**Kick-off: cordless robotic pool cleaner**

A consumer pool brand wants a cordless robot that cleans the floor and walls of private pools. Its customers are tired of floating cables and of vacuuming by hand. We make it under contract, 20,000 a year. The brand pays for returns, so leaks and awkward emptying matter most to it.

**Cleaning**
- 100 m² of floor and wall on one charge, with a 2 hour run
- At least 14 m³/h through the filter, holding back grains over 200 µm
- At least 4 litres of debris, emptied without tools

**Size and handling**
- Within 550 x 520 mm in plan and 550 mm high, in use or carried
- At most 10.5 kg dry
- Lifted out full of water, it loads the handle with 200 N. It must drain within 20 s.
- Set down hard while full, each corner takes 150 N

**Power and sealing**
- 25.9 V lithium-ion supply, 130 W peak
- It must take the brand's charger, 30 V and 2 A, through its standard socket: M16 x 1.5 neck, M26 x 1.5 collar for a cap
- IP68, for use to 2 m depth. Every electrical enclosure passes a leak test at 0.5 bar.
- Chlorinated and salted water, and summer sun at the poolside

**Service**
- Dealers replace brushes and worn drive parts with a screwdriver, without opening anything sealed

**Cost**
- EUR 230 ex works, including the battery, with tooling paid separately. Every extra motor or mould has to earn its place.

We are plastics moulders and assemblers. Our toolroom doesn't build unscrewing moulds, and assembly is by hand with screwdrivers and small presses.

# The design

**1. What the pool asks for**

A robot that wanders needs about three passes to cover a pool, so 100 m² means 300 m² swept in 120 minutes. With brushes covering 298 mm, that is 300 / (0.298 x 120) = 8.4 m/min. A 100 mm brush at 33 rpm gives 10.4 m/min.

The structural cases are 200 N at the handle, 150 N at a roller bearing and 0.5 bar in the dry box.

**2. Pump in the middle, a basket on each side**

The pump throws water upward, and the reaction presses the robot on the wall. At 16 m³/h, the flow that I aim for to keep some reserve, through the 73 mm duct, less the 26 mm hub, that is 4.44 kg/s x 1.22 m/s = 5.4 N.

One 4 litre basket would be simpler. At 290 mm long and 110 mm deep it is 125 mm wide, and pushes the pump about 60 mm off centre. Even with the rollers spread to 450 mm, the most that the plan allows, the far roller then gets only 5.4 x 165 / 450 = 2.0 N. Two baskets keep the jet central. Each holds about 2.1 litres above its inlet, and more in the sump beside it.

**3. One drive motor, no steering**

Two motors would steer, but they need a second gearmotor, bearing, coupling and pair of shaft seals, and rollers split in the middle. The cost aim rules this out. One reversing motor drives one roller, and a T10 belt on each side drives the other. With 20-tooth pulleys and 88-tooth belts the axes stand 340 mm apart.

Direction changes come from the float handle. Its foam lies mainly toward one end, so the robot tilts as that end leaves the water. The path is therefore random.

**4. Getting torque out of a dry box**

- The gearmotor gives 3 N m, limited to 3.3. At a 50 mm brush radius, 3 N m is 60 N, far more than the wall grip can use; the reserve turns fins, bushes and belts.
- An 81-tooth XL belt runs 1:1 on 20-tooth pulleys. A stall pulls 3.3 / 0.0162 = 204 N, and the ten teeth in mesh bear 290 N.
- The pulley's centre overhangs the bearing's by 24.3 mm. The 8 mm shaft sees 204 x 24.3 / 50 = 99 MPa in bending and 3,300 / 101 = 33 MPa in torsion, together 114 MPa. 316 stainless carries that, as it yields at 205 MPa.
- A loose coupling bore and a cross pin let this shaft lean slightly to the motor's. Two lip seals follow the 688 bearing.
- The motor's pulley is sintered stainless steel, because its small flat takes the whole torque.

**5. Pump and filter**

The impeller is 70 mm across and advances 52 mm a turn. At 2,800 rpm it would sweep 29 m³/h without slip, so 14 m³/h allows about half to be lost. Against 0.05 bar that flow is 19 W of water power. At 35 % efficiency it needs 0.19 N m; the motor is rated at 0.27.

The pump's seal carrier is forged and machined aluminium, hard anodised, because it also leads motor heat into the water. The baskets carry panes of 180 µm polypropylene cloth. A silicone flap keeps debris in when the pump stops.

**6. One box to keep dry**

Battery, boards and both motors share one PC-ABS box, so no cable crosses water. Separate pods would add glands and joints. A silicone ring seals the box under twelve screws: 0.05 MPa x 85 x 262 mm = 1,110 N, or 93 N each. The force that squeezes the ring comes on top, and has yet to be worked out. The power slider moves a magnet over a reed switch and needs no hole in the box.

Inside, a galvanised bracket holds the gearmotor. Leads from the base have service loops, so they can be plugged with the top held up.

**7. Rollers that carry the machine**

The robot runs on EPDM brushes and PVA foam rings. PVC cores flood, so they add no unwanted lift. A headed 10 mm stub axle in 316 reaches 52 mm into each ABS hub. At 150 N and 9 mm from the hub's face to mid-journal, it sees 150 x 9 / 98 = 14 MPa.

Acetal stop blocks in the side rails are the bearings. They are 1.2 mm eccentric, and turning them tensions the belts. Each rail stands on two tubes of the tub, 210 mm apart. One locates; the other gives 0.5 mm each way for moulding scatter.

**8. Lifting, draining and emptying**

Each handle pivot carries 100 N on an M6 bolt through an 8 mm sleeve, supported to within 0.5 mm of the arm. Four umbrella valves uncover 24 holes of 11 mm when the robot is lifted out. Two lids hinge on a central spine; a button frees each lid and a sprung plunger lifts it.

**9. How the pieces are made**

- At 20,000 a year nearly all structure is injection moulded, with draft, even walls and rounded hidden corners.
- Shell, lids, arms, rails and float are ASA for the sun; most hidden structure is ABS. The spine is ASA too, because a strip of it shows.
- Lids, hoods, baskets, rails and arms each use one mould for both positions.
- The cap is moulded with a plain bore, then tapped M26 x 1.5, because we have no unscrewing moulds.
- Roller cores are cut from extrusion and drilled. The bracket is stamped and the drive shaft turned.
- Bought: motors, battery, socket, belts, bearing, seals, O-rings, magnet, curved spring washer, pins and fasteners.

**10. Order of assembly**

1. Fit bearing, seals, gearmotor and battery in the box base.
2. Fit socket, boards and pump in the top, plug the leads, close the box and test it at 0.5 bar. Add impeller and guard.
3. Fit drain valves, pivot nuts and hoods to the tub, then the sealed unit and motor pulley.
4. Lay the tub on its side. Fit one track and rail, stand the rollers in it, then fit the other belts and rail.
5. Add shell, spine with lids, arms, float and baskets.

For service, the brushes unbutton from their cores in place. The belts come off after a rail is unscrewed. The box stays shut.

**11. Check against the brief**

- **Plan 550 x 520 mm, height 550 mm:** met; 493 mm with the handle down, 462 mm over the arms, 468 mm with it upright.
- **10.5 kg:** expected, with the pieces estimated at 8.6 kg and 9.5 kg allowed; to be weighed.
- **100 m² of floor and wall:** to be tested. The path is random, and on a wall the 0.4 kg that sinks the robot, 3.9 N, needs a friction of 0.7 under the 5.4 N jet of 16 m³/h. At 14 m³/h the jet gives only 4.1 N, and the friction would have to be almost 1. Wet brushes and rings can't be counted on for that, so added foam has to take off part of the 3.9 N.
- **2 hours:** to be tested. Both motors at rated current draw 4.2 A x 25.9 V = 109 W. With 2.6 Ah cells the battery would hold 202 Wh, which gives only 1.85 hours. The pack therefore has 3 Ah cells of the same size, at a higher price: 3 x 3 Ah x 25.9 V = 233 Wh, or 2.1 hours.
- **130 W peak:** 4.27 A x 29.4 V = 126 W in running; the pump's start is to be tested.
- **14 m³/h:** to be tested.
- **200 µm:** to be tested. The cloth holds back 180 µm, but suction has to close a 0.3 mm slit between lid and basket. If it doesn't, the lid panel needs a soft sealing lip.
- **4 litres, no tools:** met, with over 4.2 litres and push-button lids.
- **Handle 200 N, corners 150 N:** to be tested on finished mouldings.
- **Draining in 20 s:** estimated at 10 to 15 s; to be tested.
- **IP68 and 0.5 bar:** to be tested; every box gets the leak test.
- **Supply, charger and socket:** met; seven cells in series give 25.9 V, the board cuts the 30 V charger off at 29.4 V, and the socket bears 5 A against 2 A, with an M16 x 1.5 neck and M26 x 1.5 collar.
- **Pool water and sun:** to be tested, above all the springs in salted water. They are 316 stainless, because 304 and 301 pit sooner. Its wire is a little weaker, but 35 % of its 1,500 MPa, or 525 MPa, is safe. With ten working coils each, the plunger spring sees 320 MPa when pressed in by 17 mm, and the latch spring 470 MPa at 10.2 mm. The slider's washer, flattened by 0.6 mm, carries 4.8 N and sees 4.8 x 12 / 4 / 0.021 = 690 MPa, so it is made of hard-rolled strip.
- **Dealer service:** met for brushes, belts and stop blocks; missed for worn track pulleys, which the pressed-in axles hold, so they need a new roller, and for a worn gearmotor, which sits in the sealed box. To be tested for the foam rings, which have to stretch over a 68 mm flange with the roller out. For worn pulleys, complete rollers have to go on the spare parts list; they come out once the rails are unscrewed. For the gearmotor we have to ask the brand whether dealers may change the sealed unit whole.
- **EUR 230:** not costed; every piece has to be priced before moulds are ordered. The single drive motor and shared moulds serve it.

Weak spots that stay open:
- Buoyancy is finely balanced. The pieces are estimated at 8.6 kg and 8.2 litres, so about 0.4 kg sinks the robot. At the full 9.5 kg it would weigh some 13 N under water, too much for a 5.4 N jet to hold on a wall; foam would have to be added.
- At a stall the drive belt's mounts give. The estimate is 2.4 mm of slack, against 4 mm for the belt to jump; this needs a stall test.

The model below has no way to change the gearmotor without opening the box. Its release waits for the brand's answer, since that can alter moulds.

design.py (build123d, millimetres) builds the pieces and their assembly, and ends with product, the parts list, where each made piece names the folder of its shop programs. Its other words: bodies: what moves as one, the first standing still; joins: how the copies of a body hold; joints: a tree, each at 0 in the pose drawn; after: joints that move first; holds_by: the pair that keeps a setting, or hand, or load; stops: copies that meet at the end of a range; couples: gears, screws, belts and cables; followers: pushed along until they touch; rolls: how it runs on the floor; springs: their two ends; cables: drawn only; order: each copy with the way it comes from, and how far; show: about six seconds of the product at work; comes_out: pulls right out; along: threaded on before the wire is fixed; in_place: wound, tied or threaded where it sits; limbs: a latch, tab or flap that bends as part of its piece; yearly: how many are made in a year; spec: the ratings, loads, sizes and flows of such a product; aside: pushed off its place meanwhile; drives: what moves each axis. Part 1 of 4:

FILE: design.py
"""Cordless pool cleaner with two brush rollers, two filter baskets and a float handle."""

import functools
import math

from build123d import *


DRAFT, FINE = 1, 0.6  # usual draft; draft of ribs, bores and teeth
SHUT_OFF = 4  # lean of faces on which the mould's halves shut
WALL = 2.5
COVE, ROOT, BOX_COVE = 1.2, 0.8, 1.6  # inside radii: between walls, at ribs and bosses, and in the sealed box
SHOW_ROOT = 0.6  # at ribs behind a face that is seen, which would sink over a larger one
PILOT = {2.2: 1.7, 2.9: 2.3, 3.5: 2.8, 4.2: 3.4}  # holes for thread-forming screws
CLEAR = {2.2: 2.5, 2.9: 3.2, 3: 3.4, 3.5: 3.9, 4: 4.5, 4.2: 4.6, 5: 5.5, 6: 6.4}  # holes that screws pass
UP, DOWN, EAST, WEST, NORTH, SOUTH = (0, 0, 1), (0, 0, -1), (1, 0, 0), (-1, 0, 0), (0, 1, 0), (0, -1, 0)
SIDES = (-1, 1)
CORNERS = [(i, j) for i in SIDES for j in SIDES]

# Shell. A ring is (half length, half width, bow of the ends, bow of the sides, corner radius, height, share of the arch).
ARCH = 590  # radius of the arched top edge
SHELL_Z, RIM_Z, LEDGE_Z, SHELL_WALL = 85, 237, 230, 2.8
SKIRT = [(199, 210, 13, 11, 44, SHELL_Z, 0), (198.2, 208.2, 13, 10, 44, 104, -0.2), (197, 205.8, 13, 9, 43, 122, -0.4)]
FLANK = [(196.6, 203.4, 13, 7, 43, 130, -0.3), (194.4, 198.8, 12.5, 5.5, 43, 164, 0.2), (191, 193, 11.5, 4, 43, 198, 0.6), (186, 185, 10, 1.5, 42, 231, 1)]
CREST = [(184.8, 183.4, 10, 1.3, 41, 234.6, 1), (182.4, 180.6, 10, 1, 39, RIM_Z - 0.3, 1), (179, 176.8, 10, 1, 36, RIM_Z, 1)]
MOUTH = (178, 175.5, 10, 1, 35)  # the opening that the lids lie in
LEDGE = 5  # width of the ledge under the lids
ARCHWAY_Y, ARCHWAY_Z, ARCHWAY_R = 151, 139, 26  # opening over each brush
SHELL_SCREW_Y, SHELL_SCREW_Z = 186.2, 222

# Tub: rows of (height, half length, half width)
TUB = [(16, 115, 162), (67, 116, 163), (117, 137.8, 166), (232, 139.8, 172.6)]  # lower part
FLOOR_Z, TUB_TOP = TUB[0][0] + WALL, LEDGE_Z - WALL
BAY_X, BAY_Y, BAY_Z = 90, 142.6, 88  # steps for the drive belt and the rails' posts
INTAKE_X, INTAKE_Y, INTAKE_Z = (82.4, 116.5), 83.6, 112  # riser from the intake slot to the basket
INTAKE_LIP = 1.8  # the end wall's lower edge, behind the brush
DRAINS, DRAIN_D, DRAIN_HOLES = [(68 * i, 112 * j) for i, j in CORNERS], 46, (13.5, 11)  # let 12 litres out in 10 to 15 s
WEIR_X, WEIR_Y = (137, 139.35), 167  # the end wall goes on up to the basket's rim
WING_Z, WING_R, WING_AT = 170, 34, (134, 135)

# Rollers, belts and rails
AXLE_X, AXLE_Z, AXLE_D = 170, 50, 10
BRUSH_D, BRUSH_LONG, FINS, BRISTLES, SLITS = 100, 137, 20, 14, 5
RING_Y, RING_WIDE = -5.5, 24  # the drive pulley takes the room at the far end
AXLE_SHANK, AXLE_SEAT, AXLE_COLLAR, AXLE_JOURNAL = 52, 4.5, (18, 2.5), 13
AXLE_BOSS, AXLE_GRIP = 14.4, (0.09, 0.04)  # a ribbed boss in each hub takes the shank's tip; interference at the knurl and at the tip
CORE_D, CORE_BORE, KEYS, KEY_WIDE = 56, 51, 4, 3
RING_BORE = 54.6  # the foam rings are stretched over the core
STUD_D, STUD_ANGLE, STUDS, SEAM = 5, 18, (10, 46, 82, 118), 0.8  # a brush is a mat, buttoned into the core on both sides of its seam
FLOOD_R, FLOOD_D = 20, 5  # the cores fill with water from both ends
HUB_Y, HUB_D, HUB_FLANGE, HUB_HEX, SPIGOT = 161.5, 68, 2.5, 16, 16
PULLEY_Y, PULLEY_WIDE = HUB_Y + HUB_FLANGE, 19
DISC_Y, DISC_WIDE, DISC_D = PULLEY_Y + PULLEY_WIDE + WALL, 13, 58
# Belts: (pitch, width, back, land below the pitch line, tooth depth, half tip, half root)
T10 = (10, 16, 1.07, 0.93, 2.5, 1.74, 2.65)  # DIN 7721 T10
XL = (5.08, 12.7, 0.78, 0.25, 1.27, 0.69, 1.29)  # ISO 5296 XL 050; the 10 teeth in mesh bear 290 N, and a stall pulls 205 N
TRACK_TEETH, MAIN_TEETH, MOTOR_TEETH, XL_TEETH = 20, 20, 20, 81
TRACK_Y, XL_Y, MAIN_PULLEY_Y = 173, 154.5, 145
MOTOR_PULLEY_WIDE, MOTOR_FLANGE, PULLEY_PLAY = 14, 37, 0.1
RAIL_Y, RAIL_LONG, RAIL_HIGH, RAIL_DEEP = 201, 406, 60, 21
GROOVE_LONG, GROOVE_HIGH, BEAD_LONG, BEAD_HIGH = 352, 22, 338, 11
POST_X, POST_Z = 105, 59
POST_D, POST_BORE, POST_Y, POST_END, POST_FOOT = 19, 14, 157, 181.5, 42.5  # a tube on a box; the rail's stem goes into it as far as POST_Y
POST_FLOAT = 0.5  # the right-hand post locates a rail; the left-hand post's bore and the screw holes are slots that give this much each way
RAIL_RIBS, WEB_THICK, WEB_Z, WEB_KNEE = (40, 135), 1.8, 7, 148  # cross ribs, and the web that ties each stem to them and to its stop block's seat
STRUT_X, STRUT_Z, STRUT_THICK, STRUT_RIB = 42, (52, 63), 2.2, (2.8, 12)  # two webs inside the drive belt's loop brace its post, and end over a rib in the tub
GUIDE_D, GUIDE_WIDE = 38.8, 17
BLOCK_SCREWS, BLOCK_D, BLOCK_HOLES, BLOCK_THROW = 13, 16, 12, 1.2  # the stop blocks are eccentric, and are turned to tension the belts

# Spine and lids
SPINE_X, SPINE_Y, SPINE_Z, SPINE_DEEP = 47, 164, 227, 17
SPINE_SEAT_X = 41  # ribs of the tub that the spine stands on
OUTLET_D, GRILLE_Z, GRILLE_HUB, GRILLE_RING, GRILLE_RIBS = 76, 212, 24, 60, 18
HINGE_X, HINGE_Z, HINGE_D, HINGE_PIN = 17, 232, 9, 4
LUG_Y, KNUCKLE = (142.3, 162), 6.5
LID_TOP, LID_ARCH, LID_EDGE, LID_SKIRT, LID_GAP = 244, 510, 22, 2.2, 1
LID_STOP, LID_OPEN, HEEL = 98, {1: 92.5, -1: 98}, 10.4
LID_SLIT, CHEEK_X, CHEEK_Y = 0.3, (44, 46.3), (148, 150.3)  # suction draws the lid down over this slit
POCKET_X, POCKET_Y = 37, (80, 135)
PANEL_X, PANEL_Y, PANEL_THICK, PANEL_CORNER = (50.3, 133.7), 152.7, 1.5, 4.5
LID_VENTS, VENT_WIDE = (-120, -55, 55, 120), 12  # water fills the room over the panel, and the air leaves under the roof by the hinges
TAB_X, TAB_WIDE, TAB_Z, BARB_WIDE = 174.4, 36, 196, 9
LENS_Y, LENS_LONG, LENS_WIDE, BEZEL = 68, 36, 7, 1.4
SPINE_SLOTS, DIMPLE_Y, LUG_RECESS = [(-19, 108, 8), (-6, 134.2, 15)], 144, (6, 11.5)  # a slot is (x, y, length)
SOCKET_Y, SOCKET_THREAD, SOCKET_TOP = 98, 26, 236.5
SOCKET_FLATS, SOCKET_NOSE, CAP_GLAND, CAP_TAP = 14.5, 4.6, 1.5, 8.2  # two flats key the neck; the cap's O-ring lies in the end face, inside the thread
CAP_Z, CAP_D, CAP_HIGH, CAP_RIBS = 226, 31, 13, 36
TETHER = [(0, 0.65), (13, 0.65), (24, 8.5), (32, 6), (31, -3), (18.3, -3), (18.3, -17.5)]  # middle of the strap, from the top of the cap: long enough that the cap hangs aside
SLIDER_Y, SLIDER_TRAVEL, SLIDER_KEY, SLIDER_BACK = 126, 14, 9.5, -12.6
MAGNET_D, MAGNET_HIGH, MAGNET_Z = 6, 3, -11.3  # under the key; it gives 3.2 mT along the reed when on, and 0.5 mT from 23 mm away when off

# Baskets: rows of (height, outer x)
BASKET, BASKET_Y, BASKET_CORNER = [(50, 101), (74, 103), (102, 123), (232, 131.5)], (136, 151), 6  # the end walls are flat, from the floor up
BASKET_X, BASKET_LEAN = 56.5, 1.1  # the inner wall at the floor, and its draft
BASKET_WALL, MESH, MESH_LAP = 2.4, 0.4, 2.5
INNER_WINDOWS, INNER_PITCH, INNER_WIDE = ((60, 110), (121, 208)), 64, 54
OUTER_WINDOWS, OUTER_Y, SUMP_WINDOWS, SUMP_Y = (123, 203), (5, 130), (77, 99), (90, 128)
RIM_X, RIM_Y, RIM_TOP, RIM_FALL = (48.5, 142), 157, 226, 5.8  # the rim falls outward by RIM_FALL degrees
INLET_X, INLET_Y, INLET_Z = 84, 82, INTAKE_Z
FLAP_X, FLAP_STUDS = (77, 114), [(109.5, y) for y in (-60, 0, 60)]

# Hoods, latches and plungers
HOOD_X, HOOD_BOW = 185, 1500  # its outer edge, and the radius of that edge in plan
HOOD_Z, HOOD_Y, HOOD_SCREW_Y, HOOD_SCREW_Z = 190, 149, 95, 183
PLUNGER_X, PLUNGER_D, PLUNGER_TOP, PLUNGER_TRAVEL, LID_POP, WELL_Z = 156, 16, 216, 7, 6, 174
PLUNGER_SPRING, LATCH_SPRING = (11, 0.8, 38, 48), (7, 0.7, 19.8, 26)  # outside, wire, fitted and free length; ten working coils each
BUTTON_X, BUTTON_Z, BUTTON_WIDE, BUTTON_HIGH, BUTTON_R, BUTTON_LEAN = 191, 182.5, 40, 37, 11, 12
LATCH_X, LATCH_WIDE, LATCH_TOP, LATCH_TRAVEL, LATCH_PLAY = 169.5, 38, 207, 4, 0.6
KEEPER_X, KEEPER = 174.5, 0.8  # a barb on the tongue keeps the latch in its hood until the shell is on

# Handle. A row of the float is (distance from the middle, inner radius, outer radius, half thickness).
PIVOT_Z, PIVOT_HEX, BUSH_D, BUSH_Y = 194, 15, 34, (174, 200, 210.5)
HANDLE_ANGLE, STOP_LUG = 85, 50  # the lug spans STOP_LUG degrees each way
ARM_Y, ARM_LONG, ARM_WIDE, ARM_DEEP, COVER_THICK = 211, 222, 52, 16.5, 3.5
ARM_SNAPS, BOLT_SEAT = (20, 106, 194), 5
SLEEVE_D, SLEEVE_LONG, BOLT_LONG = 8, 43, 50  # the bolt clamps a sleeve on a nut in the tub, and the arm turns on it with 1 mm of end play
PIVOT_NUT_Y, PIVOT_NUT_D = 167, 8.5
FLOAT = [(0, 240, 274, 20), (45, 239, 273, 20), (65, 232, 271, 22), (87, 213, 269, 27), (112, 200, 266, 30), (150, 193, 261, 31), (205, 186, 252, 30)]
FLOAT_BEVEL, FLOAT_VENTS, FLOAT_VENT = 4.5, (-177, 0, 177), (6, 0.9)  # slots in the seam let the float fill round its core
FLOAT_SCREWS = (207, 231)
CORE_END = -95  # the foam fills the battery's side and the grip, so that the robot lies level

# Sealed unit
BOX_X, BOX_Y, BOX_Z, BOX_WALL, JOINT_Z = 39.4, (-128, 128), 30, 3.2, 100
FLANGE, FLANGE_THICK = 11.8, 4
BOX_SCREWS = [(47 * i, y) for i in SIDES for y in (-118, -59, 0, 59, 118)] + [(-14, BOX_Y[0] - 7.6), (-14, BOX_Y[1] + 7.6)]
BOX_FEET = [(-24, -105), (24, -105), (-24, 100), (24, 100)]
SADDLE_Y, SADDLE_Z, TOWER_Z, NECK_X, NECK_Y, NECK_Z = 46, 140, 180, 24.5, 52, 214
NOSE_BORE, NOSE_ROOT, NOSE_Z = 37.6, 32.2, 150  # gland of the O-ring 31.5 x 3.55
PUMP_Z, PUMP_D, PUMP_LONG, PUMP_PCD, PUMP_BOSS = 123, 60, 42, 45, 32
CARRIER_SCREWS, CARRIER_FLANGE, CARRIER_D, CARRIER_HIGH, CARRIER_PASS, CARRIER_STOCK = 27, 3, 37.3, 35, 10, 1
GUARD_Z, GUARD_BORE, GUARD_SCREWS, GUARD_VANES = 176, 73, 31.5, 6
IMPELLER_Z, IMPELLER_D, IMPELLER_HUB, IMPELLER_HIGH, BLADES, BLADE_TWIST = 179, 70, 26, 16, 3, 110
SHAFT_D, SHAFT_FLAT, SEAL_D, SEAL_WIDE = 8, 7, 16, 5  # lip seal 8 x 16 x 5 and ball bearing 688
MOTOR_Y, MOTOR_Z, MOTOR_D, MOTOR_BOSS, MOTOR_PCD = 67, 61, 36, 22, 28
GEARBOX_LONG, CAN_LONG, MOTOR_SHAFT = 39.5, 57, 20
SEAL_Y, SEAL_BOSS, SEAL_DRILL, BORE_DEEP = 127.7, 23, 15.75, 3 * SEAL_WIDE + 0.3
COUPLING_Y, COUPLING_D, COUPLING_LONG, SHAFT_LONG, FLAT_LONG = 77, 16, 21, 84.5, 15.5
COUPLING_BORE, COUPLING_DEEP, CROSS_PIN, CROSS_PIN_AT = 8.1, 11, 3, 5  # a short, loose bore and a cross pin let the shaft lean 0.5 degrees to the motor
SHAFT_TAP, BRACKET_CORNER = 10, 3
BRACKET_WIDE, BRACKET_THICK, BRACKET_Z, BRACKET_FOOT, BRACKET_SCREW = 36, 2, 35, 22, (12.5, 15)
CELL_D, CELL_LONG, PACK_Y, PACK_HIGH = 18.5, 65, -87, 135
PACK_X, PACK_LONG, PAD_SIZE, PAD_THICK = 29, 70, (50, 56, 4), 12
BOARD_Y, BOARD_Z, BOARD_SIZE, BOARD_HOLES, BOARD_THICK = 88, 162, (68, 72), (29.5, 31), 1.6
LED_Y, LED_Z, LED_SIZE, LED_HOLES, LED_OPENING = 91.5, 203.5, (36, 64), [(-13.5, -10), (13.5, 19)], 18
BOARD_CORNER, LED_CORNER = 5, 4
BOARD_PASS, BOARD_PASS_D = (0, 28), 10  # the leads from the neck come through here
PLUGS = {"battery": (13, -29.5), "pump": (-3, -29.5), "drive": (-16, -29.5), "charge": (15, 30), "lights": (-15.5, 29.5)}  # on the main board
LED_PLUG, REED_AT = (-4, 22), (6.5, 29.5)


def slope(angle):
    return math.tan(math.radians(angle))


def sag(x, radius=ARCH):
    return radius - math.sqrt(radius**2 - x**2)


def peg(at, d, length, way=UP, draft=DRAFT):
    """A round boss or core pin: d across at its root, narrowing along way."""
    plane = Plane(at, z_dir=way)
    return Solid.make_cone(d / 2, d / 2 - length * slope(draft), length, plane) if draft else Solid.make_cylinder(d / 2, length, plane)


def hole(at, d, length, way=UP):
    return peg(at, d, length, way, 0)


def pilot(at, size, deep, way=UP):
    """A cored hole for a thread-forming screw, from its mouth."""
    return peg(at, PILOT[size] + deep * slope(FINE), deep, way, FINE)


def brick(x0, x1, y0, y1, z0, z1):
    return Solid.make_box(abs(x1 - x0), abs(y1 - y0), abs(z1 - z0), Plane((min(x0, x1), min(y0, y1), min(z0, z1))))


def outline(z, x0, x1, y0, y1, r=0):
    wire = Wire.make_polygon([(x0, y0, z), (x1, y0, z), (x1, y1, z), (x0, y1, z)])
    return Face(wire).fillet_2d(r, wire.vertices()).outer_wire() if r else wire


def stack(*rows):
    """Straight walls through rounded rectangles (z, x0, x1, y0, y1, r)."""
    return Solid.make_loft([outline(*row) for row in rows], ruled=True)


def pad(x0, x1, y0, y1, z0, z1, r=0, draft=DRAFT):
    """A rib, block or pocket with its root at z0, narrowing toward z1."""
    (x0, x1), (y0, y1), t = sorted((x0, x1)), sorted((y0, y1)), abs(z1 - z0) * slope(draft)
    return stack((z0, x0, x1, y0, y1, r), (z1, x0 + t, x1 - t, y0 + t, y1 - t, r and max(r - t, 0.3)))


def hexagon(at, flats, length, way=UP, draft=FINE, corner=None):
    """A hexagonal key or socket with its root at at, narrowing along way."""
    plane = Plane(at, x_dir=corner, z_dir=way)
    rings = [[plane.from_local_coords(Vector(f / math.sqrt(3), 0, z).rotate(Axis.Z, 60 * k)) for k in range(6)] for f, z in ((flats, 0), (flats - 2 * length * slope(draft), length))]
    return Solid.make_loft([Wire.make_polygon(ring) for ring in rings], ruled=True)


def sector(r0, r1, middle, half, z0, z1):
    """Part of a ring, half degrees to each side of middle, with its root at z0."""
    rings = []
    for z, t in ((z0, 0), (z1, abs(z1 - z0) * slope(DRAFT))):
        a, b = (Edge.make_three_point_arc(*(Vector(r, 0, z).rotate(Axis.Z, middle + k * (half - math.degrees(t / r))) for k in (-1, 0, 1))) for r in (r0 + t, r1 - t))
        rings.append(Wire([a, Edge.make_line(a @ 1, b @ 1), b, Edge.make_line(b @ 0, a @ 0)]))
    return Solid.make_loft(rings, ruled=True)


def across(points, y0, y1):
    """A section of (x, z) points, drawn straight from y0 to y1."""
    return Solid.extrude(Face(Wire.make_polygon([(x, y0, z) for x, z in points])), (0, y1 - y0, 0))


def turned(points):
    """A section of (r, z) points, turned about Z."""
    return Solid.revolve(Face(Wire.make_polygon([(r, 0, z) for r, z in points])), 360, Axis.Z)


def between_ends(half, draft):
    """All that lies between two planes which stand half from the middle at z = 0 and lean inward."""
    return across([(s * (half - z * slope(draft)), z) for s, z in ((-1, -5), (1, -5), (1, 50), (-1, 50))], 0, 300)


def slotted(section, each_way):
    """A hole with a section of (r, z) points, drawn out along X."""
    half = turned(section) & brick(0, 50, -50, 50, -100, 100)
    middle = Face(Wire.make_polygon([(-each_way, s * r, z) for s, run in ((1, section), (-1, section[::-1])) for r, z in run if r]))
    return Solid.extrude(middle, (2 * each_way, 0, 0)).fuse(*around(half.solid().moved(Pos(each_way, 0)), 2)).clean()


def notch_normals(part, where):
    """The sharp inside edges of a piece, among those whose middles lie where asked, each with the normals of its two faces."""
    sides = {}
    for face in part.faces():
        for edge in face.edges().filter_by(lambda e: where(e @ 0.5)):
            sides.setdefault(edge, []).append((face.normal_at(edge @ 0.5), edge % 0.5))
    return {edge: (normal, other[0][0]) for edge, ((normal, along), *other) in sides.items() if other and normal.cross(other[0][0]).dot(along) < -0.5}


def notches(part, where=lambda at: True):
    return list(notch_normals(part, where))


def at_level(*heights):
    return lambda at: any(abs(at.Z - z) < 0.01 for z in heights)


def off_axis(r0, r1=math.inf):
    return lambda at: r0 < math.hypot(at.X, at.Y) < r1


def eased(shape, radius, z):
    """The shape with its edges at that height rounded."""
    return shape.fillet(radius, shape.edges().filter_by(lambda e: at_level(z)(e @ 0.5)))


def coves(part, radius, where, least, over=0):
    """Strips that round the straight inside edges longer than least, and run over their ends by over."""
    strips = []
    for edge, (a, b) in notch_normals(part, where).items():
        if edge.length < least:
            continue
        way = (edge @ 1 - edge @ 0).normalized()
        start = edge @ 0 - way * over
        centre, back = start + (a + b) * radius / (1 + a.dot(b)), start - (a + b) * 0.4
        arc = Edge.make_three_point_arc(centre - a * (radius + 0.06), centre - (a + b).normalized() * radius, centre - b * (radius + 0.06))
        strips.append(Solid.extrude(Face(Wire([arc, Edge.make_line(arc @ 1, back), Edge.make_line(back, arc @ 0)])), way * (edge.length + 2 * over)))
    return strips


def around(shape, count, start=0):
    return [shape.rotate(Axis.Z, start + 360 * k / count) for k in range(count)]


def twins(*shapes):
    """The shapes, and their like on the other side of the plane y = 0."""
    return [*shapes, *(s.mirror(Plane.XZ) for s in shapes)]


def under(z, radius=ARCH):
    """All that lies below an arch whose crown is at z."""
    ends = [(x, -300, z - sag(x, radius)) for x in (-280, 280)]
    foot = Wire.make_polygon([ends[1], (280, -300, -100), (-280, -300, -100), ends[0]], close=False)
    return Solid.extrude(Face(Wire([Edge.make_three_point_arc(ends[0], (0, -300, z), ends[1]), *foot.edges()])), (0, 600, 0))


def bowed(a, b, bow_x, bow_y, r, z, arch=None):
    """A rectangle with bowed sides and round corners: flat, or hung on a share of the arch."""
    big_x, big_y = b * b / (2 * bow_x), a * a / (2 * bow_y)
    end, side = Vector(a - big_x, 0), Vector(0, b - big_y)
    span = side - end
    along = ((big_x - r) ** 2 - (big_y - r) ** 2 + span.length**2) / (2 * span.length)
    corner = end + span.normalized() * along + Vector(-span.Y, span.X).normalized() * math.sqrt((big_x - r) ** 2 - along**2)
    t0, t1 = (math.atan2((corner - c).Y, (corner - c).X) for c in (end, side))
    arcs = [(end, big_x, -t0, t0), (corner, r, t0, t1), (side, big_y, t1, math.pi - t1), (Vector(-corner.X, corner.Y), r, math.pi - t1, math.pi - t0)]
    edges = []
    for turn in (1, -1):
        for centre, radius, start, stop in arcs:
            plan = [(centre + Vector(math.cos(t), math.sin(t)) * radius) * turn for t in (start + (stop - start) * k / 6 for k in range(7))]
            spots = [(p.X, p.Y, z - (arch or 0) * sag(p.X)) for p in plan]
            edges.append(Edge.make_three_point_arc(*spots[::3]) if arch is None else Edge.make_spline(spots, parameters=list(range(7))))
    return Wire(edges)


def inset(ring, by, *height):
    """A ring of the shell, drawn in all round, at its own height or another."""
    return (ring[0] - by, ring[1] - by, ring[2], ring[3], ring[4] - by, *(height or ring[5:]))


def skin(*bands):
    """A closed wall from bands of rings; each band is one smooth loft."""
    faces = [face for band in bands for face in Shell.make_loft([bowed(*ring) for ring in band]).faces()]
    return Solid(Shell(faces)).fix()


def button_outline(play):
    """What the button and its window fill, seen along X."""
    y, z = BUTTON_WIDE / 2 + play, BUTTON_HIGH / 2 + play
    return pad(-y, y, -z, z, 50, -8, BUTTON_R + play, 0).moved(Location(Plane((BUTTON_X, 0, BUTTON_Z), x_dir=NORTH, z_dir=EAST)))


def archway():
    """The openings over both brushes."""
    reach = 2 * SKIRT[0][0]
    section = Face(Wire.make_polygon([(-reach, y, z) for y, z in ((-ARCHWAY_Y - 13, 50), (ARCHWAY_Y + 13, 50), (ARCHWAY_Y - 3, ARCHWAY_Z), (3 - ARCHWAY_Y, ARCHWAY_Z))]))
    return Solid.extrude(section.fillet_2d(ARCHWAY_R, section.vertices().group_by(Axis.Z)[-1]), (2 * reach, 0, 0))


def shell_side_holes():
    """Screw seat and pivot hole of the far side, and the near side's."""
    seat = peg((0, SHELL_SCREW_Y, SHELL_SCREW_Z), 9.5, 60, NORTH, -DRAFT)
    return twins(seat, hole((0, SHELL_SCREW_Y + 1, SHELL_SCREW_Z), CLEAR[4.2], 4.2, SOUTH), hole((0, 250, PIVOT_Z), 18, 62, SOUTH))


def make_shell():
    lip = inset(MOUTH, 0, RIM_Z - 1, 1)
    ledge = [inset(MOUTH, 0.3, LEDGE_Z, 1), inset(MOUTH, LEDGE, LEDGE_Z, 1), inset(MOUTH, LEDGE, TUB_TOP, 1), inset(MOUTH, -2, TUB_TOP, 1)]
    groove = [inset(MOUTH, -2.3, RIM_Z - 3, 1), inset(CREST[0], 2.4, RIM_Z - 3, 1)]
    flank, skirt = ([inset(ring, SHELL_WALL) for ring in band[::-1]] for band in (FLANK, SKIRT))
    steps = [CREST[-1], lip, *ledge, *groove, flank[0]]
    with BuildPart() as shell:
        add(skin(SKIRT, [SKIRT[-1], FLANK[0]], FLANK, [FLANK[-1], *CREST], *zip(steps, steps[1:]), flank, [flank[-1], skirt[0]], skirt, [skirt[-1], SKIRT[0]]))
        seat = SHELL_SCREW_Y - WALL
        add(twins(stack((216, -7, 7, seat + 0.1, seat + 3.6), (229, -6.8, 6.8, seat - 0.1, seat + 0.6))))  # pads behind the screw seats
        add([archway(), *shell_side_holes(), *around(button_outline(0.4), 2)], mode=Mode.SUBTRACT)
        add(around(brick(160, MOUTH[0] - 0.8, -LATCH_WIDE / 2 - 1.5, LATCH_WIDE / 2 + 1.5, 195, 215), 2), mode=Mode.SUBTRACT)  # the latches pass the ledge
    return shell.part


def rail_body(by):
    """The rail's rounded trough, drawn in by a wall."""
    with BuildPart() as trough:
        with BuildSketch():
            SlotOverall(RAIL_LONG - 2 * by, RAIL_HIGH - 2 * by)
        extrude(amount=RAIL_DEEP - by, taper=2)
        fillet(trough.edges().group_by(Axis.Z)[-1], 9 - by)
        with BuildSketch(Plane.XY.offset(RAIL_DEEP - by)):
            SlotOverall(GROOVE_LONG + by, GROOVE_HIGH + by)
        extrude(amount=-1.4, taper=60, mode=Mode.SUBTRACT)
    return trough.part


def rail_cutback():
    """The lower edge is cut back on the inner side."""
    return stack((-1, -220, 220, -40, -7), (9, -219, 219, -39, -12))


def haunch(thick, *rows):
    """A drafted web in the plane y = 0, through rows of (z, x0, x1) from its root."""
    half = lambda z: thick / 2 - abs(z - rows[0][0]) * slope(FINE)
    return stack(*((z, *sorted((x0, x1)), -half(z), half(z)) for z, x0, x1 in rows))


def make_rail():
    """X along the rail, Y up from the rollers' axes, Z outward."""
    rise, roof, shoulder, end = POST_Z - AXLE_Z, RAIL_DEEP - 2, POST_END + 0.5 - RAIL_Y, POST_Y - RAIL_Y
    stem, tip = (POST_BORE - 0.2) / 2, (POST_BORE - 0.2) / 2 - (shoulder - end) * slope(FINE)
    boss = turned([(0, roof), (8.6, roof), (8.2, shoulder), (stem, shoulder), (tip, end + 0.8), (tip - 0.8, end), (0, end)])
    well = turned([(0, RAIL_DEEP), (5.5, RAIL_DEEP), (5.1, shoulder + 4), (4.3, shoulder + 2.8), (0, shoulder + 2.8)])
    slot = slotted([(0, shoulder + 4), (4.45, shoulder + 4), (4.15, end + 3), (CLEAR[4.2] / 2, end + 3), (CLEAR[4.2] / 2, end), (0, end)], POST_FLOAT)
    gussets = around(pad(6, 12, -1.1, 1.1, roof, shoulder, 0, FINE), 4)  # their ends keep the guide roller on its post
    inner, seat = RAIL_RIBS[0], AXLE_X - 6
    to_block = [(roof, POST_X, seat), (WEB_Z, POST_X + 0.2, seat - 0.2)]
    round_stem = [(roof, inner, WEB_KNEE + 0.2), (WEB_Z, inner + 0.2, WEB_KNEE), (shoulder + 1, POST_X - 11, POST_X + 11)]
    with BuildPart() as rail:
        add(rail_body(0))
        add(rail_body(WALL), mode=Mode.SUBTRACT)
        with BuildSketch(Plane.XY.offset(RAIL_DEEP - 1.4)):
            SlotOverall(BEAD_LONG, BEAD_HIGH)
        extrude(amount=1, taper=60)
        add(rail_cutback(), mode=Mode.SUBTRACT)
        for side in SIDES:
            x, screws = side * POST_X, [side * AXLE_X + dx for dx in (-BLOCK_SCREWS, BLOCK_SCREWS)]
            add(boss.moved(Pos(x, rise)))
            add([peg((side * AXLE_X, BLOCK_THROW, roof), BLOCK_D + 4.4, roof - 6, DOWN), *(peg((u, BLOCK_THROW, roof), 6.6, roof - 6, DOWN) for u in screws)])  # seat of the stop block
            add([pad(side * u - 0.8, side * u + 0.8, -29, 29, roof, 10) & rail_body(1) for u in RAIL_RIBS])  # ribs
            add([*(pilot((u, BLOCK_THROW, 6), 2.9, 9.5) for u in screws), peg((side * AXLE_X, BLOCK_THROW, 6), BLOCK_D + 0.2, roof - 7.5, UP, FINE)], mode=Mode.SUBTRACT)
        fillet(notches(rail.part, lambda at: 10 < at.Z < roof and (at.Z > 16 or abs(at.Y) > BLOCK_D)), 0.9)
        add([haunch(WEB_THICK, *((z, side * a, side * b) for z, a, b in rows)).moved(Pos(0, rise)) for side in SIDES for rows in (to_block, round_stem)])
        add(coves(rail.part, SHOW_ROOT, lambda at: at.Z > 17 and abs(at.Y - rise) < 1, 15, SHOW_ROOT))
        with Locations(*((side * POST_X, rise) for side in SIDES)):
            add(gussets)
            add([well, slot], mode=Mode.SUBTRACT)
    return rail.part


def rim_plane(lift=0):
    """The sloping top of the right basket's rim."""
    return Plane((RIM_X[0], 0, RIM_TOP + lift), x_dir=Vector(EAST).rotate(Axis.Y, RIM_FALL), z_dir=Vector(UP).rotate(Axis.Y, RIM_FALL))


def below_rim(lift=0):
    return brick(-100, 200, -250, 250, -300, 0).moved(Location(rim_plane(lift)))


@functools.cache
def lid_body(by):
    """The right lid as it lies shut, solid and drawn in by a wall."""
    with BuildSketch() as plan:
        add(Face(bowed(*inset(MOUTH, LID_GAP + by, 0))))
        with Locations((LID_EDGE - 0.3 + by, 0)):
            Rectangle(200, 400, align=(Align.MIN, Align.CENTER), mode=Mode.INTERSECT)
        Circle(OUTLET_D / 2 + 1 + by, mode=Mode.SUBTRACT)
        fillet(plan.vertices().group_by(Axis.X)[0], 4.5 - by)
    with BuildPart() as body:
        extrude(plan.face().moved(Pos(0, 0, 195)), amount=55, dir=UP, taper=FINE)
        add(under(LID_TOP - by, LID_ARCH), mode=Mode.INTERSECT)
        if by in (0, LID_SKIRT):
            fillet(body.faces().filter_by(lambda f: f.normal_at().Z > 0.8).edges(), COVE if by else 3)
    return body.part


def lid_pockets(by):
    """Hollows that clear the charging cap and the slider when the lid stands open."""
    pocket = pad(0, POCKET_X + by, POCKET_Y[0] - by, POCKET_Y[1] + by, 250, 220, 6 + by) - under(LEDGE_Z + 2.4 - 0.9 * by)
    return twins(pocket.solid() if by else pocket.solid().fillet(ROOT, pocket.faces().sort_by(Axis.Z)[0].edges()))


def knuckle(y0, y1):
    """Round the hinge pin, with a heel that lands on the spine when the lid is wide open."""
    heel = [Vector(x, 0, SPINE_Z - HINGE_Z).rotate(Axis.Y, LID_STOP) for x in (0, -HEEL)]
    corners = [(-HINGE_D / 2, 0), *((p.X, p.Z) for p in heel), (6.7, HEEL + 0.5), (6.7, -2.5), (0, -2.5)]
    block = across([(HINGE_X + x, HINGE_Z + z) for x, z in corners], y0, y1).fuse(hole((HINGE_X, y0, HINGE_Z), HINGE_D, y1 - y0, NORTH))
    return block & stack((HINGE_Z - 6, 0, 30, y0 + 0.1, y1 - 0.1), (HINGE_Z, 0, 30, y0 + 0.02, y1 - 0.02), (HINGE_Z + 12, 0, 30, y0 + 0.16, y1 - 0.16))


def lid_cheeks():
    """Ribs that carry the frame on to the lid's sides, so that the pump draws through the baskets and not round their ends."""
    rib = lambda x, y: pad(*x, *y, 245, 210, 0, FINE)
    inner = rib(CHEEK_X, (CHEEK_Y[0], 180)).fuse(rib((CHEEK_X[0] + 1, PANEL_X[0] + 0.2), CHEEK_Y)).clean()
    outer = rib(WEIR_X, (CHEEK_Y[0], 180)).fuse(rib((PANEL_X[1] - 0.2, WEIR_X[1] - 1), CHEEK_Y)).clean()
    inner -= [brick(0, 60, 0, 200, 200, SPINE_Z + LID_SLIT), brick(0, 60, MOUTH[1] - LEDGE - 0.7, 200, 200, LEDGE_Z - 1)]
    return twins(*((cheek & lid_body(LID_SKIRT / 2)).solid() for cheek in (inner, outer - below_rim(LID_SLIT))))


def hinge_notches():
    """They clear the lugs, and reach up to the roof, where the air gathers."""
    return twins(pad(10, LID_EDGE + 4, LUG_Y[0] - 0.4, LUG_Y[1] + 0.4, 225, LID_TOP - LID_SKIRT - sag(LID_EDGE + 4, LID_ARCH) - 0.1))


def on_lid_roof(at):
    return at_level(LID_TOP - LID_SKIRT - sag(at.X, LID_ARCH))(at)


def make_lid():
    with BuildPart() as lid:
        add(lid_body(0))
        add(under(LEDGE_Z + 0.2), mode=Mode.SUBTRACT)
        add(lid_body(LID_SKIRT), mode=Mode.SUBTRACT)
        add([p & lid_body(LID_SKIRT / 2) for p in lid_pockets(2)])
        add(lid_pockets(0), mode=Mode.SUBTRACT)
        x0, x1, y = PANEL_X[0] - 0.9, PANEL_X[1] + 0.9, PANEL_Y + 0.9
        frame = pad(x0 - 0.3, x1 + 0.3, -y - 0.3, y + 0.3, 245, 210, 6, FINE) - pad(x0 + 2.4, x1 - 2.4, 2.4 - y, y - 2.4, 210, 245, 4, FINE)
        vents = [pad(x0 - 2, x1 + 2, v - VENT_WIDE / 2, v + VENT_WIDE / 2, 210, 245, 0, FINE) for v in LID_VENTS]
        add(((frame & under(LID_TOP - 1, LID_ARCH)) - [below_rim(LID_SLIT), *vents]).solids())  # frame of the inner panel
        seat = PLUNGER_TOP - LID_POP
        add(peg((PLUNGER_X, 0, 221), 15.4, 221 - seat, DOWN) & under(LID_TOP - 1, LID_ARCH))  # bears on the plunger
        add((peg((PLUNGER_X, 0, seat), 11.6, 12) & under(LID_TOP - LID_SKIRT, LID_ARCH)).solid(), mode=Mode.SUBTRACT)
        fillet(notches(lid.part, on_lid_roof), SHOW_ROOT)
        add(lid_cheeks())
        add(coves(lid.part, SHOW_ROOT, on_lid_roof, 15, SHOW_ROOT))
        add(panel_blank(0.15) & below_rim(LID_SLIT + PANEL_THICK), mode=Mode.SUBTRACT)
        back = [(TAB_X + 0.1, TAB_Z), (TAB_X + 0.7, TAB_Z), (TAB_X + 1.35, TAB_Z + 3.5), (TAB_X + 1.75, 205), (TAB_X + 0.9, 211.6), (TAB_X - 0.2, 211.6)]
        barb = [(TAB_X, TAB_Z + 3), (TAB_X - 2, TAB_Z + 3), (TAB_X - 2, TAB_Z + 2.4), (TAB_X + 0.1, TAB_Z), (TAB_X + 0.6, TAB_Z + 1)]
        add([across(back, -TAB_WIDE / 2, TAB_WIDE / 2), *twins(across(barb, TAB_WIDE / 2 - BARB_WIDE, TAB_WIDE / 2))])  # catch
        add(hinge_notches(), mode=Mode.SUBTRACT)
        add(twins(knuckle(LUG_Y[0] - 0.3 - KNUCKLE, LUG_Y[0] - 0.3), knuckle(LUG_Y[1] + 0.3, LUG_Y[1] + 0.3 + KNUCKLE)))
        add(hinge_holes(HINGE_PIN + 0.25), mode=Mode.SUBTRACT)
    return lid.part


def hinge_holes(d, x=HINGE_X):
    return twins(hole((x, LUG_Y[0] - KNUCKLE - 1, HINGE_Z), d, 100, NORTH))


def panel_blank(play):
    return pad(PANEL_X[0] - play, PANEL_X[1] + play, -PANEL_Y - play, PANEL_Y + play, 200, 240, PANEL_CORNER, 0)


def make_lid_panel():
    """Closes the basket's mouth; X runs down the slope of the rim."""
    with BuildPart() as panel:
        with BuildSketch():
            RectangleRounded(PANEL_X[1] - PANEL_X[0], 2 * PANEL_Y, PANEL_CORNER)
        extrude(amount=PANEL_THICK)
    return panel.part


def arm_blank(by, z0, z1, draft):
    """The arm's outline, drawn in by a wall; Y runs from the pivot to the float, Z outward."""
    wires = []
    for z in (z0, z1):
        r = ARM_WIDE / 2 - by - abs(z - z0) * slope(draft)
        ends = [Edge.make_three_point_arc((way * r, y, z), (0, y + way * r, z), (-way * r, y, z)) for way, y in ((1, ARM_LONG), (-1, 0))]
        wires.append(Wire([ends[0], Edge.make_line(ends[0] @ 1, ends[1] @ 0), ends[1], Edge.make_line(ends[1] @ 1, ends[0] @ 0)]))
    return Solid.make_loft(wires, ruled=True)


def arm_windows():
    """Steel comes through the floor to form the ledges that the cover snaps under."""
    rows = [(z, 17 + (z + 1) * slope(SHUT_OFF), 23.55 - (z + 1) * slope(DRAFT), 4.7 - (z + 1) * slope(SHUT_OFF)) for z in (-1, 7)]
    return [stack(*((z, side * x0, side * x1, y - half, y + half) for z, x0, x1, half in rows)) for side in SIDES for y in ARM_SNAPS]


def make_arm():
    edge = ARM_WIDE / 2 - WALL
    with BuildPart() as arm:
        add(arm_blank(0, ARM_DEEP, 0, DRAFT))
        fillet(arm.edges().group_by(Axis.Z)[0], 2)
        add(arm_blank(WALL, ARM_DEEP, WALL, DRAFT), mode=Mode.SUBTRACT)
        add([pad(-edge - 1, edge + 1, y - 0.8, y + 0.8, 2, 12) for y in (40, 84, 128, 172)])  # ribs
        add(peg((0, 0, 2), 20.5, ARM_DEEP - 0.8))
        add([pad(-0.8, 0.8, side * 7.5, side * (edge + 1 if side < 0 else 40), 2, 12) for side in SIDES])
        fillet(notches(arm.part), ROOT)
        add([pad(side * (edge - 2), side * (edge + 1), y - 4, y + 4, 7, 9.5, 0, 8) for side in SIDES for y in ARM_SNAPS])
        lug = sector(6.6, 14.3, 270, STOP_LUG, 0, -7)
        add(lug.fillet(1, lug.edges().filter_by(lambda e: at_level(-3.5)(e @ 0.5))))  # stop lug
        add(sector(8.7, 12.2, 270, STOP_LUG - 18, -7, 0), mode=Mode.SUBTRACT)
        add([peg((0, 0, ARM_DEEP + 2), 16, ARM_DEEP + 2 - BOLT_SEAT, DOWN, FINE), peg((0, 0, 0), SLEEVE_D + 0.35, BOLT_SEAT, UP, FINE), *arm_windows()], mode=Mode.SUBTRACT)  # a socket fits round the bolt's head
        add([hole((0, y, 0), CLEAR[5], WALL) for y in FLOAT_SCREWS], mode=Mode.SUBTRACT)
    return arm.part


def make_arm_cover():
    roof, x = ARM_DEEP + 1.3, ARM_WIDE / 2 - WALL - 2.2
    with BuildPart() as cover:
        add(arm_blank(0, ARM_DEEP, ARM_DEEP + COVER_THICK, 3))
        fillet(cover.edges().group_by(Axis.Z)[-1], 2.5)
        add(arm_blank(WALL + 0.15, ARM_DEEP, ARM_DEEP - 1.5, 3))  # locating lip
        add(arm_blank(WALL + 1.5, ARM_DEEP - 1.5, roof, 3), mode=Mode.SUBTRACT)
        for side in SIDES:
            hook = [(x + 1.4, roof), (x - 1.6, roof), (x - 1.3, 3.5), (x - 0.3, 3.5), (x + 0.8, 6.2), (x + 0.8, 6.9), (x, 6.9), (x, ARM_DEEP - 1.5), (x + 1.4, ARM_DEEP - 1.5)]
            add([across([(side * u, z) for u, z in hook], y - 3, y + 3) for y in ARM_SNAPS])  # snap hooks
        add([hexagon((0, 0, ARM_DEEP), 10.6, COVER_THICK, draft=0, corner=NORTH), hole((0, ARM_LONG + 19, ARM_DEEP), 4.5, COVER_THICK)], mode=Mode.SUBTRACT)
    return cover.part


def float_size(x, column):
    """A size of the float between its rows, on a curve that does not overshoot them."""
    rows = [(-r[0], *r[1:]) for r in FLOAT[:0:-1]] + FLOAT
    rates = [(b[column] - a[column]) / (b[0] - a[0]) for a, b in zip(rows, rows[1:])]
    slopes = [rates[0], *(2 * p * q / (p + q) if p * q > 0 else 0 for p, q in zip(rates, rates[1:])), rates[-1]]
    k = min(max(sum(r[0] <= x for r in rows) - 1, 0), len(rows) - 2)
    step = rows[k + 1][0] - rows[k][0]
    t = (x - rows[k][0]) / step
    return (1 + 2 * t) * (1 - t) ** 2 * rows[k][column] + t * (1 - t) ** 2 * step * slopes[k] + t * t * (3 - 2 * t) * rows[k + 1][column] + t * t * (t - 1) * step * slopes[k + 1]


def float_section(x, by, low):
    """Half a section of the float, drawn in by a wall: crowned, with broad round shoulders."""
    y0, y1, top = (float_size(x, c) + way * by * math.hypot(1, float_size(x + 0.5, c) - float_size(x - 0.5, c)) for c, way in ((1, 1), (2, -1), (3, -1)))
    r = 0.2 * (y1 - y0) + 3 - by / 2
    a, b, c, d = (x, y0 + 0.8, top - r - 1), (x, y0 + r + 1, top - 1), (x, y1 - r - 1, top - 1), (x, y1 - 0.8, top - r - 1)
    start, stop = (x, y0, low), (x, y1, low)
    shoulders = [Edge.make_bezier(p, (x, y, top - 1 - r / 3), (x, y + way * r / 3, top - 1.5), q) if way > 0 else Edge.make_bezier(p, (x, y + way * r / 3, top - 1.5), (x, y, top - 1 - r / 3), q) for p, q, y, way in ((a, b, y0 + 1.2, 1), (c, d, y1 - 1.2, -1))]
    return Wire([Edge.make_line(start, a), shoulders[0], Edge.make_bezier(b, (x, (y0 + y1) / 2, top + 0.4), c), shoulders[1], Edge.make_line(d, stop), Edge.make_line(stop, start)])


@functools.cache
def float_body(by, reach, low=0):
    """Half the float; X runs along it, Y away from the pivots."""
    return Solid.make_loft([float_section(reach * (k / 14 - 1), by, low) for k in range(29)])


def float_shell(by, reach, bevel, low=0):
    """Half the float with its bevelled ends."""
    ends = [Solid.make_loft([float_section(s * (reach - bevel), by, low), float_section(s * (reach + 0.5), by + bevel, low)], ruled=True) for s in SIDES]
    return float_body(by, reach - bevel, low).fuse(*ends).clean()


def float_neck(by, low):
    """The narrower end that bears on an arm."""
    x, y0, y1, top = FLOAT[-1][0] - 4, FLOAT_SCREWS[0] - 12 + by, FLOAT_SCREWS[1] + 12 - by, 20 - by
    face = Face(Wire.make_polygon([(x, y0, low), (x, y1, low), (x, y1 - 0.6, top), (x, y0 + 0.6, top)]))
    return Solid.extrude(face.fillet_2d(10 - by, face.vertices().group_by(Axis.Z)[-1]), (ARM_Y - by - x, 0, 0))


def float_rim(by0, by1, x0, x1, z0, z1):
    """Two strips that follow the welding faces of the float from x0 to x1."""
    steps = [x0 + (x1 - x0) * k / 30 for k in range(31)]
    strips = []
    for column, inward in ((1, 1), (2, -1)):
        a, b = (Edge.make_spline([(x, float_size(x, column) + inward * by * math.hypot(1, float_size(x + 0.5, column) - float_size(x - 0.5, column)), z0) for x in steps]) for by in (by0, by1))
        strips.append(Solid.extrude(Face(Wire([a, Edge.make_line(a @ 1, b @ 1), b, Edge.make_line(b @ 0, a @ 0)])), (0, 0, z1 - z0)))
    return strips


def float_vents():
    return [pad(x - FLOAT_VENT[0] / 2, x + FLOAT_VENT[0] / 2, 180, 280, -2, FLOAT_VENT[1]) for x in FLOAT_VENTS]


def make_float_half():
    end, wall = FLOAT[-1][0], ARM_Y - WALL
    with BuildPart() as neck:
        add(float_neck(0, 0) & between_ends(ARM_Y, FINE))
        add([float_neck(WALL, -1) & between_ends(wall, FINE), between_ends(end - 2.8, FINE)], mode=Mode.SUBTRACT)
        ribs = [pad(wall - 6.4, wall - 4.9, 190, 252, 19, 0, 0, FINE)]  # pockets for the nuts
        for y in FLOAT_SCREWS:
            ribs += [pad(wall - 6, wall + 1, y + s * 3.9, y + s * 5.9, 19, 0, 0, FINE) for s in SIDES] + [pad(wall - 6, wall + 1, y - 0.9, y + 0.9, 19, 4.7, 0, FINE)]
        add([rib & float_neck(WALL / 2, -1) for rib in ribs])
        add([hole((ARM_Y, y, 0), CLEAR[5], 12, WEST) for y in FLOAT_SCREWS], mode=Mode.SUBTRACT)
    with BuildPart() as half:
        add(float_shell(0, end, FLOAT_BEVEL) & between_ends(end - 0.05, DRAFT))
        add([float_shell(WALL, end - 2.8, FLOAT_BEVEL - 1.7, -1) & between_ends(end - 2.8, FINE), float_neck(WALL / 2, -1), float_neck(WALL / 2, -1).mirror(Plane.YZ)], mode=Mode.SUBTRACT)
        add([neck.part, neck.part.mirror(Plane.YZ)])
        add(float_rim(1.4, 2.3, 5, 187, 0, -1))  # tongue and rebate locate the halves for welding
        add(float_rim(1.15, 3.2, -4, -188, 0, 1.15), mode=Mode.SUBTRACT)
        add(float_vents(), mode=Mode.SUBTRACT)
    return half.part


def key_ridges(r0, r1, wide, z0, z1):
    return around(brick(r0, r1, -wide / 2, wide / 2, z0, z1), KEYS)


def stud_places(heights):
    """On the core's outside, on both sides of a brush's seam, with Z pointing inward."""
    return [Rot(0, 0, s * STUD_ANGLE) * facing((CORE_D / 2, 0, z), WEST) for z in heights for s in SIDES]

def make_brush():
    """A mat of fins with slits, and a row of round bristles between each two; its seam lies at +X."""
    root, tip, step = CORE_D / 2 + 2.5, BRUSH_D / 2, 360 / FINS
    with BuildPart() as fin:
        with BuildSketch():
            Polygon((root - 1, -1.3), (tip, -0.6), (tip, 0.6), (root - 1, 1.3), align=None)
        extrude(amount=BRUSH_LONG)
        add([brick(tip - 12, tip, -2, 2, z - 0.6, z + 0.6) for z in (BRUSH_LONG * (k + 1) / (SLITS + 1) for k in range(SLITS))], mode=Mode.SUBTRACT)
    bristles = [peg((root - 1, 0, BRUSH_LONG * (k + 0.5) / BRISTLES), 2.8, tip - root + 0.5, EAST, 1.2) for k in range(BRISTLES)]
    neck, r = (CORE_D - CORE_BORE) / 2 + 0.2, STUD_D / 2 - 0.05
    stud = turned([(0, -1), (r, -1), (r, neck), (r + 0.65, neck), (r + 0.65, neck + 0.5), (1.5, neck + 2.5), (0, neck + 2.5)])
    with BuildPart() as brush:
        add(hole((0, 0, 0), 2 * root, BRUSH_LONG))
        add(around(fin.part, FINS, step / 2) + [b for one in bristles for b in around(one, FINS)[1:]])
        add([hole((0, 0, 0), CORE_D, BRUSH_LONG), *key_ridges(0, CORE_D / 2 + 1.2, KEY_WIDE + 0.2, 0, BRUSH_LONG), brick(0, tip, -SEAM / 2, SEAM / 2, 0, BRUSH_LONG)], mode=Mode.SUBTRACT)
        add([stud.moved(place) for place in stud_places(STUDS)])
    return brush.part


def make_climbing_ring():
    """Open-cell PVA foam, which soaks full."""
    with BuildPart() as ring:
        add(peg((0, 0, 0), BRUSH_D, RING_WIDE, UP, FINE))
        fillet(ring.edges().filter_by(GeomType.CIRCLE), 1)
        add([hole((0, 0, 0), RING_BORE, RING_WIDE), *key_ridges(0, CORE_D / 2 + 1.2, KEY_WIDE + 0.2, 0, RING_WIDE)], mode=Mode.SUBTRACT)
    return ring.part


def basket_x(z):
    return BASKET_X - (z - BASKET[0][0]) * slope(BASKET_LEAN)


def basket_y(z):
    return BASKET_Y[0] + (BASKET_Y[1] - BASKET_Y[0]) * (z - BASKET[0][0]) / (BASKET[-1][0] - BASKET[0][0])


def basket_front(z):
    """The outer wall at that height."""
    (z0, x0), (z1, x1) = next(rows for rows in zip(BASKET, BASKET[1:]) if z <= rows[1][0])
    return x0 + (x1 - x0) * (z - z0) / (z1 - z0)


def basket_body(by, top=0):
    """The right basket's tapering well, drawn in by a wall."""
    levels = [z + rise for (z, _), rise in zip(BASKET, (by, 0.4 * by, 0.4 * by, top))]
    rows = [(z, basket_x(z) + by, x - by, by - basket_y(z), basket_y(z) - by, BASKET_CORNER - by) for z, (_, x) in zip(levels, BASKET)]
    return (stack(*rows) - pad(INLET_X - 1.5 - by, 160, -INLET_Y - 1.5 - by, INLET_Y + 1.5 + by, 40, INLET_Z + by, 3 + by)).solid()


def end_window(z0, z1, by):
    """Corners (x, z) of a window in an end wall, which stays by clear of the wall's round corners."""
    levels, margin = [z0, *(z for z, _ in BASKET if z0 < z < z1), z1], BASKET_CORNER + by
    return [(basket_front(z) - margin, z) for z in levels] + [(basket_x(z) + margin, z) for z in (z1, z0)]


def basket_windows(side):
    """Windows for the mesh in the inner (x < 0), outer (x > 0) or end (y) walls."""
    if side == WEST:
        return [brick(20, 59.5, k * INNER_PITCH - INNER_WIDE / 2, k * INNER_PITCH + INNER_WIDE / 2, z0, z1) for k in (-1.5, -0.5, 0.5, 1.5) for z0, z1 in INNER_WINDOWS]
    if side == EAST:
        return twins(brick(121, 170, *OUTER_Y, *OUTER_WINDOWS), brick(95, 170, *SUMP_Y, *SUMP_WINDOWS))
    return [across(end_window(z0, z1, MESH_LAP + 0.5), side[1] * 131, side[1] * 190) for z0, z1 in INNER_WINDOWS]


def basket_inlet():
    return [brick(INLET_X + 3, FLAP_X[1] - 8, 7 - INLET_Y, INLET_Y - 7, INLET_Z - 1, INLET_Z + 4), *(hole((*at, INLET_Z - 1), 3.2, 5) for at in FLAP_STUDS)]


def on_wall(a, b, inward):
    """A place on the inside of a basket's wall, midway from a up to b, with X up the wall and Z into the basket."""
    up = (Vector(b) - Vector(a)).normalized()
    return facing((Vector(a) + Vector(b)) / 2, Vector(inward) - up * up.dot(Vector(inward)), up)


def pane_places():
    """Where the right basket's panes lie: on the inner wall, the outer wall, the sump's slope and both ends."""
    z, front = [z for z, _ in BASKET], [x - BASKET_WALL for _, x in BASKET]
    knees = [Vector(x, 0, level + rise) for x, level, rise in zip(front[1:], z[1:], (0.4 * BASKET_WALL, 0.4 * BASKET_WALL, 1))]
    at = lambda a, b, level: a + (b - a) * (level - a.Z) / (b.Z - a.Z)
    inner = on_wall(*((basket_x(level) + BASKET_WALL, 0, level) for level in (INNER_WINDOWS[0][0], INNER_WINDOWS[1][1])), EAST)
    outer = on_wall(*(at(*knees[1:], level) for level in OUTER_WINDOWS), WEST)
    sump = [Pos(0, s * sum(SUMP_Y) / 2) * on_wall(*(at(*knees[:2], level) for level in SUMP_WINDOWS), WEST) for s in SIDES]
    ends = [on_wall(*((0, s * (basket_y(level) - BASKET_WALL), level) for level in (-1, 1)), (0, -s, 0)) for s in SIDES]
    return inner, outer, sump, [ends[0] * Pos(0, 0, MESH) * Rot(180, 0, 0), ends[1]]


def make_basket():
    with BuildPart() as basket:
        add(basket_body(0) & below_rim())
        rim = pad(*RIM_X, -RIM_Y, RIM_Y, 208, 230, 3)
        add((rim & below_rim()) - below_rim(-2))
        add(pad(INTAKE_X[1] - 0.4, INTAKE_X[1] + 1.8, -INLET_Y - 3, INLET_Y + 3, INLET_Z + 1, INLET_Z - 9))  # skirt, which closes round the riser
        add(basket_body(BASKET_WALL, 1), mode=Mode.SUBTRACT)
        add([w for side in (WEST, EAST, NORTH, SOUTH) for w in basket_windows(side)] + basket_inlet(), mode=Mode.SUBTRACT)
    return basket.part


def pane_outline(name):
    """Corners of a pane of mesh, with X up its wall."""
    if name == "end":
        lean = math.hypot(1, basket_y(1) - basket_y(0))
        return [(z * lean, -x) for x, z in end_window(INNER_WINDOWS[0][0] - MESH_LAP, INNER_WINDOWS[1][1] + MESH_LAP, 0.5)]
    (z0, z1), span = {"inner": ((INNER_WINDOWS[0][0], INNER_WINDOWS[1][1]), 3 * INNER_PITCH + INNER_WIDE), "outer": (OUTER_WINDOWS, 2 * OUTER_Y[1]), "sump": (SUMP_WINDOWS, SUMP_Y[1] - SUMP_Y[0])}[name]
    high = round(math.hypot(z1 - z0, 0 if name == "inner" else basket_front(z1) - basket_front(z0)))
    return [(i * (high / 2 + MESH_LAP), j * (span / 2 + MESH_LAP)) for i, j in ((-1, -1), (1, -1), (1, 1), (-1, 1))]


def make_pane(name):
    with BuildPart() as mesh:
        with BuildSketch():
            Polygon(*pane_outline(name), align=None)
        extrude(amount=MESH, dir=UP)
    return mesh.part


def make_filter_mesh():
    return make_pane("inner")


def make_outer_mesh():
    return make_pane("outer")


def make_end_mesh():
    return make_pane("end")


def make_sump_mesh():
    return make_pane("sump")


def spine_holes():
    """Holes for the hinge pins and for the screws in both ends."""
    return twins(pilot((0, 175, SHELL_SCREW_Z), 4.2, 23, SOUTH)) + [h for s in SIDES for h in hinge_holes(HINGE_PIN - 0.05, s * HINGE_X)]


def spine_body():
    """Widest at the level of its screws, where the mould parts."""
    levels = [(z, abs(z - SHELL_SCREW_Z) * slope(FINE) + 0.2) for z in (SPINE_Z - SPINE_DEEP, SHELL_SCREW_Z, SPINE_Z)]
    return stack(*((z, t - SPINE_X, SPINE_X - t, t - SPINE_Y, SPINE_Y - t, 3.5 - t) for z, t in levels))
